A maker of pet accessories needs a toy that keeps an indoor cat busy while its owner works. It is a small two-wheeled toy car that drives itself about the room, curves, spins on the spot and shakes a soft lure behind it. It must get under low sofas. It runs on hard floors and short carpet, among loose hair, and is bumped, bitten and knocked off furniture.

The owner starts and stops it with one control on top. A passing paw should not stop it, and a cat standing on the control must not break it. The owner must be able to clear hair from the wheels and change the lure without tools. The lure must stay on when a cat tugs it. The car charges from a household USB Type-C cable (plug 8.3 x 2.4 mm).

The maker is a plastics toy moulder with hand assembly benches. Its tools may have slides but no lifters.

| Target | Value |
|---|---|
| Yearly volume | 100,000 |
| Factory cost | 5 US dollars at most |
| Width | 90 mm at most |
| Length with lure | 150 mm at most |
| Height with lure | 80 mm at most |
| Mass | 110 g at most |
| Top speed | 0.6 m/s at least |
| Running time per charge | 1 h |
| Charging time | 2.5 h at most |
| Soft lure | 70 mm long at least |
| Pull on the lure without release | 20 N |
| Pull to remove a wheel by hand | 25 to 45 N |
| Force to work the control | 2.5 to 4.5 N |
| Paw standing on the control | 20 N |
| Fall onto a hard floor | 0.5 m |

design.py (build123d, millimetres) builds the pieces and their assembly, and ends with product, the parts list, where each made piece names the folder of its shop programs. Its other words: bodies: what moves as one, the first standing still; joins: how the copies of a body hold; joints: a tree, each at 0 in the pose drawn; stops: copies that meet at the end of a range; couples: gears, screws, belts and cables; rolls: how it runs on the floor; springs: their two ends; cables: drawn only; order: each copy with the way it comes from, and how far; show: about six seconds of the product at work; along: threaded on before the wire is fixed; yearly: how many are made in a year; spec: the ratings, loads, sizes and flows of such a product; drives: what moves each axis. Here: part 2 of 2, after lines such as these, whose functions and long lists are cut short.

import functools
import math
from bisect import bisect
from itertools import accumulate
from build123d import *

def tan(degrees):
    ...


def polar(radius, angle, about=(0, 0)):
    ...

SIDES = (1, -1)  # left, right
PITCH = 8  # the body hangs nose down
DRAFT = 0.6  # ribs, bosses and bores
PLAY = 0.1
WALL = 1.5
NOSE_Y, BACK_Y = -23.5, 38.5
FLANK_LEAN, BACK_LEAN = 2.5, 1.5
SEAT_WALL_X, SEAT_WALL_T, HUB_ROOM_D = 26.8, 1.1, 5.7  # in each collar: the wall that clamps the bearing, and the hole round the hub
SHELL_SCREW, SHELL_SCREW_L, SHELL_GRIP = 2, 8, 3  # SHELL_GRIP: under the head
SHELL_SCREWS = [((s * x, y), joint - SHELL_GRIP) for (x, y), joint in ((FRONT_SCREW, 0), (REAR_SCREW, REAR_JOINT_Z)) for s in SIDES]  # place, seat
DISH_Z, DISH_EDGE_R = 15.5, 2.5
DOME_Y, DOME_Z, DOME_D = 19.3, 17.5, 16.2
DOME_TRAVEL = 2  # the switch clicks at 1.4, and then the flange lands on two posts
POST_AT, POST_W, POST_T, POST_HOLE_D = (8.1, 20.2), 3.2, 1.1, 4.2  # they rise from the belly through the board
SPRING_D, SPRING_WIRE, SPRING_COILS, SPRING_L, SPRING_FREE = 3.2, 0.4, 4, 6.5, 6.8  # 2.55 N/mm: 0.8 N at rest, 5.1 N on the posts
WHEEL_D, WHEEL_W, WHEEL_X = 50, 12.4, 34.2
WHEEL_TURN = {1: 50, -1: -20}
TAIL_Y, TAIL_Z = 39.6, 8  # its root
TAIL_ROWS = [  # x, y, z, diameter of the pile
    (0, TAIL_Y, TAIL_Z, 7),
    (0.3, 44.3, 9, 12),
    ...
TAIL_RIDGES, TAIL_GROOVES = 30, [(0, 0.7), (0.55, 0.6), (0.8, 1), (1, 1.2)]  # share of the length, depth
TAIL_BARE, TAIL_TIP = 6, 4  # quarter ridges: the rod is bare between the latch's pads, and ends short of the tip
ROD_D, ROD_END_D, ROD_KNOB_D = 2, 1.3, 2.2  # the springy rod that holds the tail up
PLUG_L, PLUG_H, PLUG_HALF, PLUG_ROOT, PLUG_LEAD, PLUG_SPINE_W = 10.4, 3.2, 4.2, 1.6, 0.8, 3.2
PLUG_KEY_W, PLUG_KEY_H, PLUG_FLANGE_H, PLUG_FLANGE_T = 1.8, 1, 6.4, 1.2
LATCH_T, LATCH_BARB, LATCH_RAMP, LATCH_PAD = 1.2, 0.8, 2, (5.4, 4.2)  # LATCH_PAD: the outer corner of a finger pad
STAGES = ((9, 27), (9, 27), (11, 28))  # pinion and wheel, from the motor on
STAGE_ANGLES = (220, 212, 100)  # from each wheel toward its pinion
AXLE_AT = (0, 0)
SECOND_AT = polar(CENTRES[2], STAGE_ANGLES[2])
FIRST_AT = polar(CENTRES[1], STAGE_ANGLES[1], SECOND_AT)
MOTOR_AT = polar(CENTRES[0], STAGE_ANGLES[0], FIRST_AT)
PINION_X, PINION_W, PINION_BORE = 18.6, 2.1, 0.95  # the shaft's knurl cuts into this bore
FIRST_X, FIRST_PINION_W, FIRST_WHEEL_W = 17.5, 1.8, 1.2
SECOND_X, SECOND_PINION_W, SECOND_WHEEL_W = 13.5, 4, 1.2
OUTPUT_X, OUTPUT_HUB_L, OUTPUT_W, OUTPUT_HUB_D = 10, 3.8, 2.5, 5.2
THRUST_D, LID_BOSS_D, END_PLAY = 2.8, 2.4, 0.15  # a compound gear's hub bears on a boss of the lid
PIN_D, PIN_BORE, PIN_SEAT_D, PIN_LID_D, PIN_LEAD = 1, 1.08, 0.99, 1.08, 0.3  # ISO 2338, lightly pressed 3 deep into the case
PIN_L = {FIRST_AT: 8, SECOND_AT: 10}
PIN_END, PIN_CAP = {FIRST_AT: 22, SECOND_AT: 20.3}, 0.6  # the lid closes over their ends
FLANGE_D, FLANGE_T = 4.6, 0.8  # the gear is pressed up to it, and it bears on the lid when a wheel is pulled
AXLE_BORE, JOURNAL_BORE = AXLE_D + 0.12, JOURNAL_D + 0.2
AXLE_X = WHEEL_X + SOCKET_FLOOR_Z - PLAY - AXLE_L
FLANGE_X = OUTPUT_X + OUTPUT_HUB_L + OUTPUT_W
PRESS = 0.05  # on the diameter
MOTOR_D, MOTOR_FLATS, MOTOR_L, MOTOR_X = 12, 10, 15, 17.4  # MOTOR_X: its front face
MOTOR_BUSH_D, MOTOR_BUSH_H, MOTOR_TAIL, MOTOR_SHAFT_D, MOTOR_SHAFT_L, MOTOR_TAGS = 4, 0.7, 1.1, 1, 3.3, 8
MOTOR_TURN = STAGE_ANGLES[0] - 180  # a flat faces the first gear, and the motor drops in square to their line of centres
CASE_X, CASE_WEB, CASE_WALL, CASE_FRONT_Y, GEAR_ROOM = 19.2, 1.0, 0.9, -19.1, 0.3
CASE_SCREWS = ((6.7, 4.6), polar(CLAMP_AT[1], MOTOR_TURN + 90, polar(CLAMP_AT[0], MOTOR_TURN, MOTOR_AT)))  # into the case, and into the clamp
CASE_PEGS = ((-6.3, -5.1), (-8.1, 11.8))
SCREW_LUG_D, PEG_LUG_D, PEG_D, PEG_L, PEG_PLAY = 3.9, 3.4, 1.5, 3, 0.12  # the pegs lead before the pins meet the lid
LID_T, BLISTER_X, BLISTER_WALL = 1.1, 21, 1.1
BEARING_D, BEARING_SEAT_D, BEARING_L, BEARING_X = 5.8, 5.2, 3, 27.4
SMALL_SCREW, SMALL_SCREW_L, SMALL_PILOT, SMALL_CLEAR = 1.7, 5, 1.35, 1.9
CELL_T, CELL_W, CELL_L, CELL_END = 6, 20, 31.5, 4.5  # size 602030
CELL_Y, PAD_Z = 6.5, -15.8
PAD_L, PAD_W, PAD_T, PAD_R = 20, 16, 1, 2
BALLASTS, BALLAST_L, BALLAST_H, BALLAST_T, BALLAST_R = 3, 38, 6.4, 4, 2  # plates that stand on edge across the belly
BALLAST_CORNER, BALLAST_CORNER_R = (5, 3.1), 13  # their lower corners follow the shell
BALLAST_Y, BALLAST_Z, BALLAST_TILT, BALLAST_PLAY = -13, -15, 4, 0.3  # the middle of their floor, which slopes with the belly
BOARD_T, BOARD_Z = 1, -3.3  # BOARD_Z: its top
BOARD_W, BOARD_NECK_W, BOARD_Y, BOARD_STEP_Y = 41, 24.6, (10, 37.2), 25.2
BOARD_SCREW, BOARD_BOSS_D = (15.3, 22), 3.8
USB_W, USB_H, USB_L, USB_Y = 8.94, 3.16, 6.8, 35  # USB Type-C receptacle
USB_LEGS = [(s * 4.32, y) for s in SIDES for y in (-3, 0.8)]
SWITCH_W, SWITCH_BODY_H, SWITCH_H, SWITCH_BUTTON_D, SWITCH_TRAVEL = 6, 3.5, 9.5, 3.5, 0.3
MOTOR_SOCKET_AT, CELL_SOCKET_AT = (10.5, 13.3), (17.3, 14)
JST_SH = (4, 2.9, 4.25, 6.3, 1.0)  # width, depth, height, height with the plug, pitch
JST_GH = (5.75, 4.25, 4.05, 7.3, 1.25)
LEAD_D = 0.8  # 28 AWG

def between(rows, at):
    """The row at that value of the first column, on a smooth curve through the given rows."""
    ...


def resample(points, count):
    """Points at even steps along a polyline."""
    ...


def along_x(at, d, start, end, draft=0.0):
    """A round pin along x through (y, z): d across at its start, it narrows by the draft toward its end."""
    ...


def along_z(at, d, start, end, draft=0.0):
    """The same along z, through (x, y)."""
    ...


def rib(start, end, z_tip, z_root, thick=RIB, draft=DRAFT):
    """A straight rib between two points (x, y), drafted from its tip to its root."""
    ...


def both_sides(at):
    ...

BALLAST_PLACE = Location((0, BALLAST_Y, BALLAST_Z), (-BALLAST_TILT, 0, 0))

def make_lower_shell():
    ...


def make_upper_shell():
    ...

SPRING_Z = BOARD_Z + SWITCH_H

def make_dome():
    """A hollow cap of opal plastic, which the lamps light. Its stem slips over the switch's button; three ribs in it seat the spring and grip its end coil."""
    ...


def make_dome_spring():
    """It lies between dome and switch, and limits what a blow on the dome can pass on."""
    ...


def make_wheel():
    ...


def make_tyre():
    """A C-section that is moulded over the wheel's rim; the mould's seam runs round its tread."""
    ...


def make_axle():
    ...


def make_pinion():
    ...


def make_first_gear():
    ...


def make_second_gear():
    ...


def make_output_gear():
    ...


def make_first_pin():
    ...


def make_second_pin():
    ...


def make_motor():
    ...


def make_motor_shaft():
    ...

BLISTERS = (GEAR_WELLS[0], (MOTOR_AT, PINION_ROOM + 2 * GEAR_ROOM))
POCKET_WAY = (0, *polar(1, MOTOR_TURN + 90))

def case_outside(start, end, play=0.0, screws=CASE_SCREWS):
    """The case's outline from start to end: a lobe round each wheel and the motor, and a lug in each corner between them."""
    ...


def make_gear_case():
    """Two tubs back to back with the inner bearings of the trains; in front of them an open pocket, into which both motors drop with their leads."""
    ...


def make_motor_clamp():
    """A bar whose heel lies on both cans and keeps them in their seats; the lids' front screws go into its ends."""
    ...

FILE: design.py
def gear_lid(side):
    """A plate with a blister over the first stage, and the axle's outer bearing, whose end seats in the collar."""
    outer, shoulder, thrust = CASE_X + LID_T, SEAT_WALL_X - SEAT_WALL_T / 2 - 2 * PLAY, FLANGE_X + FLANGE_T + END_PLAY
    faces = FIRST_X + FIRST_PINION_W + FIRST_WHEEL_W + END_PLAY, SECOND_X + SECOND_PINION_W + SECOND_WHEEL_W + END_PLAY
    with BuildPart() as lid:
        add(case_outside(CASE_X, outer))
        with Locations((outer, SECOND_AT[0], lid.part.bounding_box().max.Z)):  # a bevel clears the shell's shoulder
            Box(0.8, 8, 0.8, rotation=(0, 45, 0), mode=Mode.SUBTRACT)
        for at, d in BLISTERS:
            cap = along_x(at, d + 2 * BLISTER_WALL + PLAY, CASE_X, BLISTER_X + BLISTER_WALL, 1)
            add(cap.fillet(BLISTER_WALL - PLAY, cap.faces().sort_by(Axis.X)[-1].edges()))
        add(along_x(AXLE_AT, BEARING_D, shoulder, outer, -DRAFT))
        add(along_x(AXLE_AT, BEARING_SEAT_D, shoulder, BEARING_X))
        for at in CASE_PEGS:
            add(along_x(at, PEG_D, CASE_X, CASE_X - PEG_L + 0.5, DRAFT))
            add(along_x(at, PEG_D - 0.06, CASE_X - PEG_L + 0.5, CASE_X - PEG_L, 30))
        with BuildPart(mode=Mode.PRIVATE) as horseshoe:  # the axle's flange bears on it; it is open toward the second gear
            add(along_x(AXLE_AT, BEARING_D - 0.2, thrust, CASE_X, -1))
            add(Plane.YZ * rib(polar(0.8, STAGE_ANGLES[2]), polar(4, STAGE_ANGLES[2]), CASE_X, thrust - 1, 8, 1), mode=Mode.SUBTRACT)
        add(horseshoe.part)
        for at, d in BLISTERS:
            add(along_x(at, d, CASE_X, BLISTER_X), mode=Mode.SUBTRACT)
        for (at, end), face, floor in zip(PIN_END.items(), faces, (BLISTER_X, CASE_X)):
            add(along_x(at, LID_BOSS_D, face, floor))
            add(along_x(at, THRUST_D, end, end + PIN_CAP, 20))
            add(along_x(at, PIN_LID_D, face, end + PLAY), mode=Mode.SUBTRACT)
            add(along_x(at, PIN_LID_D + 2 * PIN_LEAD, face, face + 1.5 * PIN_LEAD, 40), mode=Mode.SUBTRACT)
        relief = JOURNAL_BORE + 0.25
        add(along_x(AXLE_AT, JOURNAL_BORE, CASE_X, BEARING_X), mode=Mode.SUBTRACT)
        add(along_x(AXLE_AT, relief, thrust, BEARING_X - BEARING_L, DRAFT), mode=Mode.SUBTRACT)
        for at in CASE_SCREWS:
            add(along_x(at, SMALL_CLEAR, CASE_X, outer), mode=Mode.SUBTRACT)
        if side < 0:
            mirror(about=Plane.YZ, mode=Mode.REPLACE)
    return lid.part


def make_left_gear_lid():
    return gear_lid(1)


def make_right_gear_lid():
    return gear_lid(-1)


# ---------------------------------------------------------------- tail
@functools.cache
def tail_spine():
    """Four points a ridge along the middle of the tail, from its root."""
    points = [Vector(r[:3]) - Vector(TAIL_ROWS[0][:3]) for r in TAIL_ROWS]
    path = Edge.make_spline(points, [(0, 1, 0), (points[-1] - points[-2]).normalized()], scale=False)
    return resample([path.position_at(k / 60) for k in range(61)], 4 * TAIL_RIDGES)


def tail_ring(k, r, span):
    """A circle round the tail's middle at its k-th point, square to the tail's run over span points each way."""
    spine = tail_spine()
    way = spine[min(k + span, len(spine) - 1)] - spine[max(k - span, 0)] if k else Vector(0, 1, 0)
    return Wire.make_circle(r, Plane(spine[k], x_dir=way.cross(Vector(0, 0, 1)), z_dir=way))


def tail_rod():
    """It tapers toward a knob, which keeps the pile on."""
    last = 4 * TAIL_RIDGES - TAIL_TIP
    with BuildPart(mode=Mode.PRIVATE) as rod:
        add(Solid.make_loft([tail_ring(k, (ROD_D + (ROD_END_D - ROD_D) * k / last) / 2, 1) for k in range(0, last + 1, 4)]))
        with Locations(tail_spine()[last]):
            Sphere(ROD_KNOB_D / 2)
    return rod.part


def make_tail():
    """A chenille worm: rings of pile on a knitted sleeve, which is drawn over the plug's rod."""
    points = [Vector(r[:3]) for r in TAIL_ROWS]
    run = [0, *accumulate((b - a).length for a, b in zip(points, points[1:]))]
    sizes = [(s / run[-1], r[3]) for s, r in zip(run, TAIL_ROWS)]
    count = 4 * TAIL_RIDGES
    radius = lambda k: between(sizes, k / count)[0] / 2 - between(TAIL_GROOVES, k / count)[0] * (1, 0.25, 0, 0.25)[k % 4]
    with BuildPart() as tail:
        add(Solid.make_loft([tail_ring(k, radius(k), 4) for k in range(TAIL_BARE, count + 1)]))
        add(tail_rod(), mode=Mode.SUBTRACT)
    return tail.part


def latch_outline():
    """One arm of the plug in plan, from its root at the nose, past the barb, to the finger pad."""
    nose, seat = -PLUG_L - PLUG_FLANGE_T, -PLUG_FLANGE_T
    catch = BACK_Y - WALL - (TAIL_Z + PLUG_H / 2) * tan(BACK_LEAN) - PLAY - TAIL_Y
    root_x, (pad_x, pad_y) = PLUG_HALF - 0.3, (LATCH_PAD[0], seat + LATCH_PAD[1])
    return [(0, nose), (root_x - PLUG_LEAD, nose), (root_x, nose + PLUG_LEAD), (PLUG_HALF - PLAY, catch - LATCH_RAMP), (PLUG_HALF + LATCH_BARB, catch - 0.3),
            (PLUG_HALF + LATCH_BARB, catch), (PLUG_HALF, catch), (PLUG_HALF, seat), (pad_x, seat + 2), (pad_x, pad_y), (pad_x - LATCH_T - 0.3, pad_y),
            (PLUG_HALF - LATCH_T, seat), (PLUG_HALF - LATCH_T, catch), (root_x - LATCH_T, nose + PLUG_ROOT), (0, nose + PLUG_ROOT)]


def make_tail_plug():
    """A side-release latch with the tail's rod: square barbs catch behind the back wall until both pads are pinched. Its key fits one way up only."""
    nose, seat = -PLUG_L - PLUG_FLANGE_T, -PLUG_FLANGE_T
    with BuildPart() as plug:
        with BuildSketch() as plan:
            arm = latch_outline()
            Polygon(*arm[1:-1], *((-x, y) for x, y in arm[-2:0:-1]), align=None)
            with Locations((0, nose + PLUG_LEAD)):
                Rectangle(PLUG_SPINE_W, seat - nose - PLUG_LEAD, align=(Align.CENTER, Align.MIN))
            fillet([v for v in plan.vertices() if abs(v.Y - nose - PLUG_ROOT) < 0.01 or v.Y > 0 and abs(v.Y - seat - LATCH_PAD[1]) < 0.01], 0.5)
        extrude(amount=PLUG_H / 2, both=True)
        with Locations((0, nose, 0)):
            Box(PLUG_KEY_W, PLUG_L, PLUG_H / 2 + PLUG_KEY_H, align=(Align.CENTER, Align.MIN, Align.MIN))
        with BuildSketch(Plane.YZ):  # the nose's lead-in
            top, low = PLUG_H / 2 + PLUG_KEY_H, -PLUG_H / 2
            Polygon((nose, PLUG_H / 2 - 0.6), (nose + 2.2, top), (nose, top), align=None)
            Polygon((nose, low), (nose + PLUG_LEAD, low), (nose, low + 0.6), align=None)
        extrude(amount=PLUG_HALF, both=True, mode=Mode.SUBTRACT)
        with BuildSketch(Plane.XZ):
            RectangleRounded(PLUG_SPINE_W, PLUG_FLANGE_H, 0.8)
        extrude(amount=PLUG_FLANGE_T)
        add(tail_rod())
    return plug.part


# ---------------------------------------------------------------- ballast, cell and board
def ballast_corners():
    """As (x, y, radius), anticlockwise from the lower right."""
    x = BALLAST_L / 2
    right = [(x - BALLAST_CORNER[0], 0, BALLAST_CORNER_R), (x, BALLAST_CORNER[1], BALLAST_R), (x, BALLAST_H, BALLAST_R)]
    return right + [(-x, y, r) for x, y, r in right[::-1]]


def make_ballast():
    """The plates bring the body's weight under the axle, so that the car hangs upright. Harder pushes of the motors go into the floor through the skids."""
    with BuildPart() as ballast:
        with BuildSketch() as plate:
            Polygon(*(corner[:2] for corner in ballast_corners()), align=None)
            for x, y, r in ballast_corners():
                fillet(plate.vertices().sort_by_distance((x, y))[0], r)
        extrude(amount=BALLAST_T)
    return ballast.part


def make_cell_pad():
    with BuildPart() as pad:
        with BuildSketch():
            RectangleRounded(PAD_L, PAD_W, PAD_R)
        extrude(amount=PAD_T)
    return pad.part


def make_cell():
    """The pouch, with its protection board under tape at +x."""
    with BuildPart() as cell:
        with Locations((-CELL_END / 2, 0, CELL_T / 2)):
            Box(CELL_L - CELL_END, CELL_W, CELL_T)
        fillet(cell.edges().filter_by(Axis.X), 0.3 * CELL_T)
        fillet(cell.faces().sort_by(Axis.X)[0].edges(), 0.12 * CELL_T)
        with Locations(((CELL_L - CELL_END) / 2, 0, CELL_T / 2)):
            Box(CELL_END, CELL_W - 1.5, 3.6)
    return cell.part


def board_outline():
    """In the body's x and y; its back is narrowed between the shells' rear bosses."""
    right = [(BOARD_W / 2, BOARD_Y[0]), (BOARD_W / 2, BOARD_STEP_Y), (BOARD_NECK_W / 2, BOARD_STEP_Y), (BOARD_NECK_W / 2, BOARD_Y[1])]
    with BuildSketch(mode=Mode.PRIVATE) as outline:
        Polygon(*right, *((-x, y) for x, y in right[::-1]), align=None)
        fillet(outline.vertices(), 1)
    return outline.sketch


def make_main_board():
    with BuildPart() as board:
        with BuildSketch():
            add(board_outline())
            with Locations(*both_sides(BOARD_SCREW)):
                Circle(SMALL_CLEAR / 2, mode=Mode.SUBTRACT)
            with Locations(*both_sides(POST_AT)):
                Circle(POST_HOLE_D / 2, mode=Mode.SUBTRACT)
            with Locations(*((x, USB_Y + y) for x, y in USB_LEGS)):
                SlotOverall(1.2, 0.6, rotation=90, mode=Mode.SUBTRACT)
        extrude(amount=BOARD_T)
    return board.part


def make_charging_socket():
    """USB Type-C receptacle, power only; its mouth faces +y."""
    mouth = Plane.XZ.offset(-USB_L / 2).shift_origin((0, USB_L / 2, USB_H / 2))
    with BuildPart() as socket:
        with BuildSketch(mouth):
            RectangleRounded(USB_W, USB_H, 1.3)
        extrude(amount=USB_L)
        with BuildSketch(mouth):
            RectangleRounded(8.34, 2.56, 1.05)
        extrude(amount=6.2, mode=Mode.SUBTRACT)
        with BuildSketch(mouth.offset(1.5)):
            Rectangle(6.69, 0.7)
        extrude(amount=4.8)
        with Locations(*((x, y, -0.9) for x, y in USB_LEGS)):
            Box(0.25, 0.8, 0.9 + USB_H / 2, align=(Align.CENTER, Align.CENTER, Align.MIN))
    return socket.part


def make_switch():
    with BuildPart() as switch:
        Box(SWITCH_W, SWITCH_W, SWITCH_BODY_H, align=(Align.CENTER, Align.CENTER, Align.MIN))
        with GridLocations(SWITCH_W + 1.5, 4.5, 2, 2):
            Box(1.5, 0.7, 0.3, align=(Align.CENTER, Align.CENTER, Align.MIN))  # terminals
        add(along_z((0, 0), SWITCH_BUTTON_D + PLAY, SWITCH_BODY_H, SWITCH_BODY_H - 2 - SWITCH_TRAVEL), mode=Mode.SUBTRACT)
    return switch.part


def make_switch_button():
    with BuildPart() as button:
        add(along_z((0, 0), SWITCH_BUTTON_D, SWITCH_BODY_H - 2, SWITCH_H))
        chamfer(button.faces().sort_by(Axis.Z)[-1].edges(), 0.15)
    return button.part


def plug_outline(series, tight=0.0):
    """The plug's section, with the rib that keys it."""
    width, depth = series[:2]
    with BuildSketch(mode=Mode.PRIVATE) as outline:
        Rectangle(width - 1 + tight, depth - 1.2 + tight)
        with Locations((0, (depth - 1.2) / 2)):
            Rectangle(0.8, 0.6)
    return outline.sketch


def wire_socket(series):
    width, depth, high = series[:3]
    with BuildPart() as socket:
        Box(width, depth, high, align=(Align.CENTER, Align.CENTER, Align.MIN))
        extrude(plug_outline(series).moved(Pos(0, 0, 1)), amount=high, dir=(0, 0, 1), mode=Mode.SUBTRACT)
    return socket.part


def wire_plug(series):
    width, depth, high, mated, pitch = series
    with BuildPart() as plug:
        extrude(plug_outline(series, PRESS).moved(Pos(0, 0, 1)), amount=high - 1, dir=(0, 0, 1))
        with Locations((0, 0, high)):
            Box(width, depth - 0.6, mated - high, align=(Align.CENTER, Align.CENTER, Align.MIN))
        for s in SIDES:
            add(along_z((s * pitch / 2, 0), LEAD_D + 0.05, mated, mated - 1), mode=Mode.SUBTRACT)
    return plug.part


def make_motor_socket():
    return wire_socket(JST_SH)


def make_motor_plug():
    return wire_plug(JST_SH)


def make_cell_socket():
    return wire_socket(JST_GH)


def make_cell_plug():
    return wire_plug(JST_GH)


def tapping_screw(d, length):
    """Pan head with a cross recess; the shank points to -z."""
    head_r, head_h = 0.95 * d, 0.83 * d
    with BuildPart() as screw:
        with BuildSketch(Plane.XZ):
            Polygon((0, -length), (0.1 * d, -length), (d / 2, 0.8 * d - length), (d / 2, 0), (head_r, 0), (head_r, 0.58 * head_h), (0.68 * head_r, head_h), (0, head_h), align=None)
        revolve(axis=Axis.Z)
        with Locations((0, 0, head_h)):
            for turn in (0, 90):
                Box(d, 0.22 * d, d, rotation=(0, 0, turn), mode=Mode.SUBTRACT)
    return screw.part


def make_shell_screw():
    return tapping_screw(SHELL_SCREW, SHELL_SCREW_L)


def make_inner_screw():
    return tapping_screw(SMALL_SCREW, SMALL_SCREW_L)


# ---------------------------------------------------------------- assembly
BODY = Location((0, 0, WHEEL_D / 2), (PITCH, 0, 0))


def on_axis(side, x, at=AXLE_AT, turn=0.0):
    """The place of a round piece whose own z points out along the axle, on the left (1) or right (-1)."""
    return BODY * Plane((side * x, *at), x_dir=(0, 1, 0), z_dir=(side, 0, 0)).location * Rot(0, 0, turn)


def meshing(wheel_turn, stage):
    """The turn at which a stage's pinion meshes with its wheel."""
    (pinion, wheel), line = STAGES[stage], STAGE_ANGLES[stage]
    return line + 180 + 180 / pinion - (wheel_turn - line) * wheel / pinion


SECOND_TURN = meshing(0, 2)
FIRST_TURN = meshing(SECOND_TURN, 1)
PINION_TURN = meshing(FIRST_TURN, 0)

if __name__ == "__main__":
    wheel, tyre, axle = make_wheel(), make_tyre(), make_axle()
    first_pin, second_pin = make_first_pin(), make_second_pin()
    motor, shaft, pinion = make_motor(), make_motor_shaft(), make_pinion()
    first_gear, second_gear, output_gear = make_first_gear(), make_second_gear(), make_output_gear()
    shell_screw, inner_screw = make_shell_screw(), make_inner_screw()
    motor_socket, motor_plug, ballast = make_motor_socket(), make_motor_plug(), make_ballast()
    on_board = lambda at, turn=0: BODY * Location((*at, BOARD_Z), (0, 0, turn))
    from_below = lambda at, z: BODY * Location((*at, z), (180, 0, 0))
    assembly = Compound(children=[
        BODY * make_lower_shell(),  # Lower shell-1
        BODY * make_upper_shell(),  # Upper shell-1
        BODY * Pos(0, DOME_Y, DOME_Z) * make_dome(),  # Dome-1
        BODY * Pos(0, DOME_Y, SPRING_Z) * make_dome_spring(),  # Dome spring-1
        *[on_axis(s, WHEEL_X, turn=WHEEL_TURN[s]) * wheel for s in SIDES],  # Wheel
        *[on_axis(s, WHEEL_X) * tyre for s in SIDES],  # Tyre
        BODY * Pos(TAIL_ROWS[0][:3]) * make_tail(),  # Tail-1
        BODY * Pos(TAIL_ROWS[0][:3]) * make_tail_plug(),  # Tail plug-1
        BODY * make_gear_case(),  # Gear case-1
        BODY * make_motor_clamp(),  # Motor clamp-1
        BODY * make_left_gear_lid(),  # Left gear lid-1
        BODY * make_right_gear_lid(),  # Right gear lid-1
        *[on_axis(s, MOTOR_X, MOTOR_AT, s * MOTOR_TURN) * motor for s in SIDES],  # Motor
        *[on_axis(s, MOTOR_X, MOTOR_AT) * shaft for s in SIDES],  # Motor shaft
        *[on_axis(s, PINION_X, MOTOR_AT, s * PINION_TURN) * pinion for s in SIDES],  # Pinion
        *[on_axis(s, FIRST_X, FIRST_AT, s * FIRST_TURN) * first_gear for s in SIDES],  # First gear
        *[on_axis(s, SECOND_X, SECOND_AT, s * SECOND_TURN) * second_gear for s in SIDES],  # Second gear
        *[on_axis(s, OUTPUT_X) * output_gear for s in SIDES],  # Output gear
        *[on_axis(s, AXLE_X, turn=WHEEL_TURN[s]) * axle for s in SIDES],  # Axle
        *[on_axis(s, PIN_END[FIRST_AT] - PIN_L[FIRST_AT], FIRST_AT) * first_pin for s in SIDES],  # First pin
        *[on_axis(s, PIN_END[SECOND_AT] - PIN_L[SECOND_AT], SECOND_AT) * second_pin for s in SIDES],  # Second pin
        *[on_axis(s, CASE_X + LID_T, at) * inner_screw for s in SIDES for at in CASE_SCREWS],  # Inner screw
        *[on_board(at) * inner_screw for at in both_sides(BOARD_SCREW)],  # Inner screw
        *[from_below(at, seat) * shell_screw for at, seat in SHELL_SCREWS],  # Shell screw
        *[BODY * BALLAST_PLACE * Location((0, (k + 1 - BALLASTS / 2) * BALLAST_T, 0), (90, 0, 0)) * ballast for k in range(BALLASTS)],  # Ballast
        BODY * Pos(0, CELL_Y, PAD_Z) * make_cell_pad(),  # Cell pad-1
        BODY * Pos(0, CELL_Y, PAD_Z + PAD_T) * make_cell(),  # Cell-1
        BODY * Pos(0, 0, BOARD_Z - BOARD_T) * make_main_board(),  # Main board-1
        on_board((0, USB_Y)) * make_charging_socket(),  # Charging socket-1
        on_board((0, DOME_Y)) * make_switch(),  # Switch-1
        on_board((0, DOME_Y)) * make_switch_button(),  # Switch button-1
        *[on_board(at) * motor_socket for at in both_sides(MOTOR_SOCKET_AT)],  # Motor socket
        *[on_board(at) * motor_plug for at in both_sides(MOTOR_SOCKET_AT)],  # Motor plug
        on_board(CELL_SOCKET_AT, 90) * make_cell_socket(),  # Cell socket-1
        on_board(CELL_SOCKET_AT, 90) * make_cell_plug(),  # Cell plug-1
    ])


# ---------------------------------------------------------------- product
def point(x, y, z):
    """A point of the body, as it hangs."""
    return [round(v, 3) for v in (BODY * Pos(x, y, z)).position]


def way(x, y, z):
    """A direction of the body, as it hangs."""
    return [round(v, 6) for v in (Rot(PITCH, 0, 0) * Pos(Vector(x, y, z).normalized())).position]


def lead(finish, *route):
    return {"d": LEAD_D, "finish": finish, "through": [["body", point(*at), way(*heading)] for at, heading in route]}


def motor_leads(side):
    """From the tags behind the motor, out of the open pocket in front of the clamp, over the case and down into the plug."""
    plug_y, plug_z, (clamp_y, clamp_z) = MOTOR_SOCKET_AT[1], BOARD_Z + JST_SH[3], CASE_SCREWS[1]
    red, black = (side * (CASE_WEB / 2 + k * (LEAD_D + PLAY)) for k in (1.55, 0.55))
    round_bush = lambda x, r, angle, heading: ((x, *polar(r, MOTOR_TURN + angle, MOTOR_AT)), (0, *polar(1, MOTOR_TURN + heading)))
    over = lambda x, end: [((x, clamp_y - 2.9, clamp_z), (0, 0, 1)), ((x, clamp_y + 1, clamp_z + 5), (0, 1, 0.7)), (((2 * x + end) / 3, -2, 16), (side * 0.3, 1, 0)),
                           ((end, 7.5, 11), (0, 1, -1.1)), ((end, plug_y, plug_z), (0, 0, -1))]
    inner, outer = (side * (MOTOR_SOCKET_AT[0] + s * JST_SH[4] / 2) for s in (-1, 1))
    return [lead("red pvc", round_bush(red, MOTOR_TAGS / 2 + 0.3, 90, 90), *over(red, outer)),
            lead("black pvc", round_bush(black, MOTOR_TAGS / 2 - 0.4, 260, 160), round_bush(black, 3, 180, 90), *over(black, inner))]


def cell_lead(finish, s):
    """From the cell's protection board, up past the main board's corner and down into the plug."""
    x, z, plug_z = CELL_L / 2, PAD_Z + PAD_T + CELL_T / 2, BOARD_Z + JST_GH[3]
    plug = Vector(CELL_SOCKET_AT[0], CELL_SOCKET_AT[1] + s * JST_GH[4] / 2, plug_z)
    rise = Vector(BOARD_W / 2 + 0.7 + s * 0.5, BOARD_Y[0] - 1, BOARD_Z)
    foot = Vector(rise.X, rise.Y, plug_z)
    top = (plug + foot) / 2 + Vector(0, 0, (plug - foot).length / 2)
    return lead(finish, ((x, rise.Y - 3 - s * 0.6, z), (1, 0.3, 0.5)), (rise, (0, 0, 1)), (foot, (0, 0, 1)), (top, plug - foot), (plug, (0, 0, -1)))


GREEN, YELLOW, NATURAL, GREY = "#dfe2c6 plastic", "#f5cc74 plastic", "white plastic", "light grey plastic"
MOTOR = "brushed DC motor N20, 3.7 V, 10000 rpm, stall 1.1 mN m at 0.45 A, knurled 1 mm shaft, with leads and 100 nF suppression capacitor"
SWITCH = "tactile push switch 6 x 6, surface mount, 9.5 high, 3.5 N, 12 V 50 mA, with its own return spring"
UP, DOWN, BACK = way(0, 0, 1), way(0, 0, -1), way(0, 1, 0)
HANDS = (("left", 1, 1), ("right", -1, 2))  # name, side, number of the copy


def made(name, material, finish):
    return {name: {"folder": name.lower().replace(" ", "_"), "material": material, "finish": finish}}


def motor_steps(name, side, n):
    return [
        {"group": f"{name} motor", "steps": [{"put": [f"Motor-{n}", f"Motor shaft-{n}"]}, {"put": [f"Pinion-{n}"], "from": [side, 0, 0], "travel": 6}]},  # gated end first
        {"put": [f"@{name} motor"], "from": way(*POCKET_WAY), "travel": 18},  # its leads trail out of the open pocket
    ]


def train_steps(name, side, n):
    out = lambda *copies, travel=14: {"put": list(copies), "from": [side, 0, 0], "travel": travel}
    return [
        {"group": f"{name} axle", "steps": [{"put": [f"Axle-{n}"]}, {"put": [f"Output gear-{n}"], "from": [-side, 0, 0], "travel": 14}]},
        out(f"@{name} axle"),
        out(f"Second gear-{n}"),
        out(f"First gear-{n}"),
        out(f"{name.title()} gear lid-1", travel=24),
        out(f"Inner screw-{2 * n - 1}", f"Inner screw-{2 * n}"),
    ]


product = {
    "name": "Two-wheeled cat teaser toy car",
    "yearly": 100000,
    "pieces": {
        **made("Lower shell", "ABS", GREEN), **made("Upper shell", "ABS", GREEN),
        **made("Dome", "PC", "#dfe2c6 opal plastic"), **made("Dome spring", "stainless steel 304", "steel"),  # a light-diffusing grade, tinted like the shells
        **made("Wheel", "ABS", YELLOW), **made("Tyre", "TPE", YELLOW), **made("Tail plug", "PA6", "#a8f018 plastic"),
        **made("Gear case", "ABS", GREY), **made("Motor clamp", "ABS", GREY), **made("Left gear lid", "ABS", GREY), **made("Right gear lid", "ABS", GREY),
        **made("Pinion", "acetal (POM)", NATURAL), **made("First gear", "acetal (POM)", NATURAL),
        **made("Second gear", "acetal (POM)", NATURAL), **made("Output gear", "acetal (POM)", NATURAL),
        **made("Axle", "bolt steel 23MnB4", "nickel"), **made("Ballast", "mild steel S235", "zinc steel"),
        **made("Cell pad", "foam", "black foam"), **made("Main board", "FR4", "green"),
        "Tail": {"bought": "polyester chenille worm lure, 80 mm, a knitted sleeve", "material": "polyester fabric", "finish": "#a8f018 fabric", "grams": 1.2},
        "Motor": {"bought": MOTOR, "material": "steel", "finish": "zinc steel", "grams": 4.6},
        "Motor shaft": {"bought": MOTOR, "material": "steel", "finish": "steel", "grams": 0.12},
        "First pin": {"bought": f"ISO2338 {PIN_D}x{PIN_L[FIRST_AT]}"},
        "Second pin": {"bought": f"ISO2338 {PIN_D}x{PIN_L[SECOND_AT]}"},
        "Inner screw": {"bought": f"TAPPING {SMALL_SCREW}x{SMALL_SCREW_L}"},
        "Shell screw": {"bought": f"TAPPING {SHELL_SCREW}x{SHELL_SCREW_L}"},
        "Cell": {"bought": "lithium polymer pouch cell 602030, 3.7 V, 300 mAh, 5C, with protection board and thermistor", "material": "foil pouch, lithium polymer", "finish": "silver foil", "grams": 7},
        "Charging socket": {"bought": "USB Type-C receptacle GCT USB4125, 6 pins, 5 V 3 A", "material": "stainless steel", "finish": "steel", "grams": 0.5},
        "Switch": {"bought": SWITCH, "material": "pa6", "finish": "black plastic", "grams": 0.25},
        "Switch button": {"bought": SWITCH, "material": "pom", "finish": "black plastic", "grams": 0.1},
        "Motor socket": {"bought": "JST SH header BM02B-SRSS-TB, 2 pins, 1 A", "material": "pa6", "finish": NATURAL, "grams": 0.06},
        "Motor plug": {"bought": "JST SH plug SHR-02V-S, 2 pins, 1 A", "material": "pa6", "finish": NATURAL, "grams": 0.04},
        "Cell socket": {"bought": "JST GH header BM02B-GHS-TBT, 2 pins, 1 A", "material": "pa6", "finish": NATURAL, "grams": 0.12},
        "Cell plug": {"bought": "JST GH plug GHR-02V-S, 2 pins, 1 A", "material": "pa6", "finish": NATURAL, "grams": 0.08},
    },
    "bodies": {
        "body": ["Lower shell-1", "Upper shell-1"],
        **{f"{name} {part}": [f"{piece}-{n}" for piece in pieces] for name, _, n in HANDS for part, pieces in (
            ("wheel", ("Wheel", "Tyre", "Axle", "Output gear")), ("second gear", ("Second gear",)), ("first gear", ("First gear",)), ("rotor", ("Motor shaft", "Pinion")))},
        "dome": ["Dome-1"],
        "button": ["Switch button-1"],
    },
    "joins": [
        *([f"{a}-{n}", f"{b}-{n}", "press"] for _, _, n in HANDS for a, b in (("Output gear", "Axle"), ("Pinion", "Motor shaft"))),  # each on a knurl
        *([f"Wheel-{n}", f"Axle-{n}", "snap"] for _, _, n in HANDS),  # it pulls off by hand, to clear hair
        *([f"{pin}-{n}", "Gear case-1", "press"] for _, _, n in HANDS for pin in ("First pin", "Second pin")),
        *([copy, "Main board-1", "solder"] for copy in ("Charging socket-1", "Switch-1", "Motor socket-1", "Motor socket-2", "Cell socket-1")),
        *([f"Tyre-{n}", f"Wheel-{n}", "overmould"] for _, _, n in HANDS),
        *([f"Motor plug-{n}", f"Motor socket-{n}", "press"] for _, _, n in HANDS),  # held by their detents, and pulled by hand
        ["Cell plug-1", "Cell socket-1", "press"],  # held by its latch
        ["Cell pad-1", "Lower shell-1", "glue"], ["Cell-1", "Cell pad-1", "glue"],  # the pad is double-sided tape, and peels off
        *([f"Ballast-{k + 1}", "Lower shell-1", "glue"] for k in range(BALLASTS)),  # hot melt
        ["Tail-1", "Tail plug-1", "glue"],  # along the rod; the sleeve also closes behind the knob
        ["Tail plug-1", "Upper shell-1", "snap"],
    ],
    "joints": [
        *({"name": f"{name} {part}", "type": "hinge", "on": "body", "moves": f"{name} {part}", "at": point(side * x, *at), "axis": [1, 0, 0]}
          for name, side, _ in HANDS for part, x, at in (("wheel", CASE_X, AXLE_AT), ("second gear", SECOND_X + 2, SECOND_AT), ("first gear", FIRST_X + 2, FIRST_AT), ("rotor", MOTOR_X, MOTOR_AT))),
        {"name": "button", "type": "slide", "on": "body", "moves": "button", "at": point(0, DOME_Y, BOARD_Z + SWITCH_BODY_H), "axis": DOWN, "range": [0, SWITCH_TRAVEL]},
        {"name": "dome", "type": "slide", "on": "body", "moves": "dome", "at": point(0, DOME_Y, DISH_Z), "axis": DOWN, "range": [0, DOME_TRAVEL]},
    ],
    "stops": [{"joint": "dome", "at": 0, "between": ["Dome-1", "Upper shell-1"]}, {"joint": "dome", "at": DOME_TRAVEL, "between": ["Dome-1", "Lower shell-1"]}],
    "springs": [{"copy": "Dome spring-1", "from": ["button", point(0, DOME_Y, SPRING_Z)], "to": ["dome", point(0, DOME_Y, SPRING_Z + SPRING_L)]}],

    "couples": [
        {"follows": f"{name} {fast}", "drive": f"{name} {slow}", "ratio": -wheel_teeth / pinion_teeth, "between": [f"{a}-{n}", f"{b}-{n}"]}
        for name, _, n in HANDS for (pinion_teeth, wheel_teeth), (fast, slow, a, b) in zip(STAGES[::-1], (
            ("second gear", "wheel", "Second gear", "Output gear"), ("first gear", "second gear", "First gear", "Second gear"), ("rotor", "first gear", "Pinion", "First gear")))
    ],
    # 0.27 and 1.1 mN m at the motor, through 22.9 to 1 at 73 %; 330 rpm is 0.86 m/s.
    "drives": [{"joint": f"{name} wheel", "by": [f"Motor-{n}", f"Motor shaft-{n}"], "rated": 0.0045, "peak": 0.018, "speed": 1980} for name, _, n in HANDS],
    # Its weight bears 0.35 m/s2. Harder starts run on the skids; a stop from full speed is ramped over 1.5 s, and it backs at 0.25 m/s at most.
    "rolls": {"along": [0, -1, 0], "wheels": [["left wheel", "Tyre-1"], ["right wheel", "Tyre-2"]]},
    # VBUS, 5 V 0.25 A: from the USB-C socket J1 to the charger U4, which fills the cell at 0.2 A.
    # VBAT, 3.7 V 1 A: from the cell, by two leads, the plug in J4 and the fuse F1, to the regulator U5 and the bridges U2 and U3.
    # The cell's own protection board cuts it off on current, voltage and, by its thermistor, heat.
    # +3V0, 30 mA: from U5 to the controller U1, the accelerometer U6 and the two lamps under the dome.
    # Left motor, 0.15 A running and 0.45 A stalled: fuse F2 (holds 0.2 A), bridge U2 (1.8 A) and shunt R12, by two leads from J2.
    # U6 wakes the car at a touch, and tells U1 of a tumble and of a bump, from which it turns away; the tyres slip there before a motor stalls.
    # The dome's switch SW1 goes to U1, which takes a press only if it is held for 0.5 s, and stops both bridges by their sleep pins.
    # There are no brakes, encoders or fans.
    "cables": [*motor_leads(1), *motor_leads(-1), cell_lead("red pvc", 1), cell_lead("black pvc", -1)],
    "order": [
        {"put": ["Lower shell-1"]},
        *({"put": [f"Ballast-{k + 1}"], "from": way(0, tan(BALLAST_TILT), 1), "travel": 20} for k in range(BALLASTS)),
        {"put": ["Cell pad-1"], "from": UP, "travel": 20},
        {"put": ["Cell-1"], "from": UP, "travel": 20},
        {"group": "drive unit", "steps": [
            {"put": ["Gear case-1"]},
            *({"put": [f"First pin-{n}", f"Second pin-{n}"], "from": [side, 0, 0], "travel": 14} for _, side, n in HANDS),
            *(step for hand in HANDS for step in motor_steps(*hand)),
            {"put": ["Motor clamp-1"], "from": way(*POCKET_WAY), "travel": 10},
            *(step for hand in HANDS for step in train_steps(*hand)),
        ]},
        {"put": ["@drive unit"], "from": UP, "travel": 15},
        {"group": "board", "steps": [
            {"put": ["Main board-1"]},
            {"put": ["Charging socket-1", "Motor socket-1", "Motor socket-2", "Cell socket-1"], "from": UP, "travel": 5},
            {"put": ["Switch-1", "Switch button-1"], "from": UP, "travel": 5},
        ]},
        {"put": ["@board"], "from": UP, "travel": 20},
        {"put": ["Inner screw-5", "Inner screw-6"], "from": UP, "travel": 20},
        {"put": ["Motor plug-1", "Motor plug-2", "Cell plug-1"], "from": UP, "travel": 10},
        {"group": "dome with spring", "steps": [{"put": ["Dome-1"]}, {"put": ["Dome spring-1"], "from": DOWN, "travel": 12}]},
        {"put": ["@dome with spring"], "from": UP, "travel": 16},
        {"put": ["Upper shell-1"], "from": UP, "travel": 30},
        {"put": [f"Shell screw-{n}" for n in (1, 2, 3, 4)], "from": DOWN, "travel": 32},
        *(step for name, side, n in HANDS for step in (
            {"group": f"{name} wheel with tyre", "steps": [{"put": [f"Wheel-{n}"]}, {"put": [f"Tyre-{n}"], "from": [-side, 0, 0], "travel": 14}]},  # moulded on, not pushed on
            {"put": [f"@{name} wheel with tyre"], "from": [side, 0, 0], "travel": 14})),
        {"group": "lure", "steps": [{"put": ["Tail plug-1"]}, {"put": ["Tail-1"], "along": "Tail plug-1"}]},
        {"put": ["@lure"], "from": BACK, "travel": 15},
    ],
    "show": [
        {"move": {"dome": DOME_TRAVEL, "button": SWITCH_TRAVEL}, "seconds": 0.3},
        {"light": True, "seconds": 0.5},
        {"move": {"dome": 0, "button": 0}, "seconds": 0.2},
        {"move": {"roll": 150}, "seconds": 1.6},
        {"move": {"roll": 90}, "seconds": 1},
        {"move": {"roll": 160}, "seconds": 1.1},
        {"move": {"roll": 0}, "seconds": 1.7},
    ],
    "spec": {"grams": 86, "volts": 3.7, "watts": 1, "run_hours": 1},
}
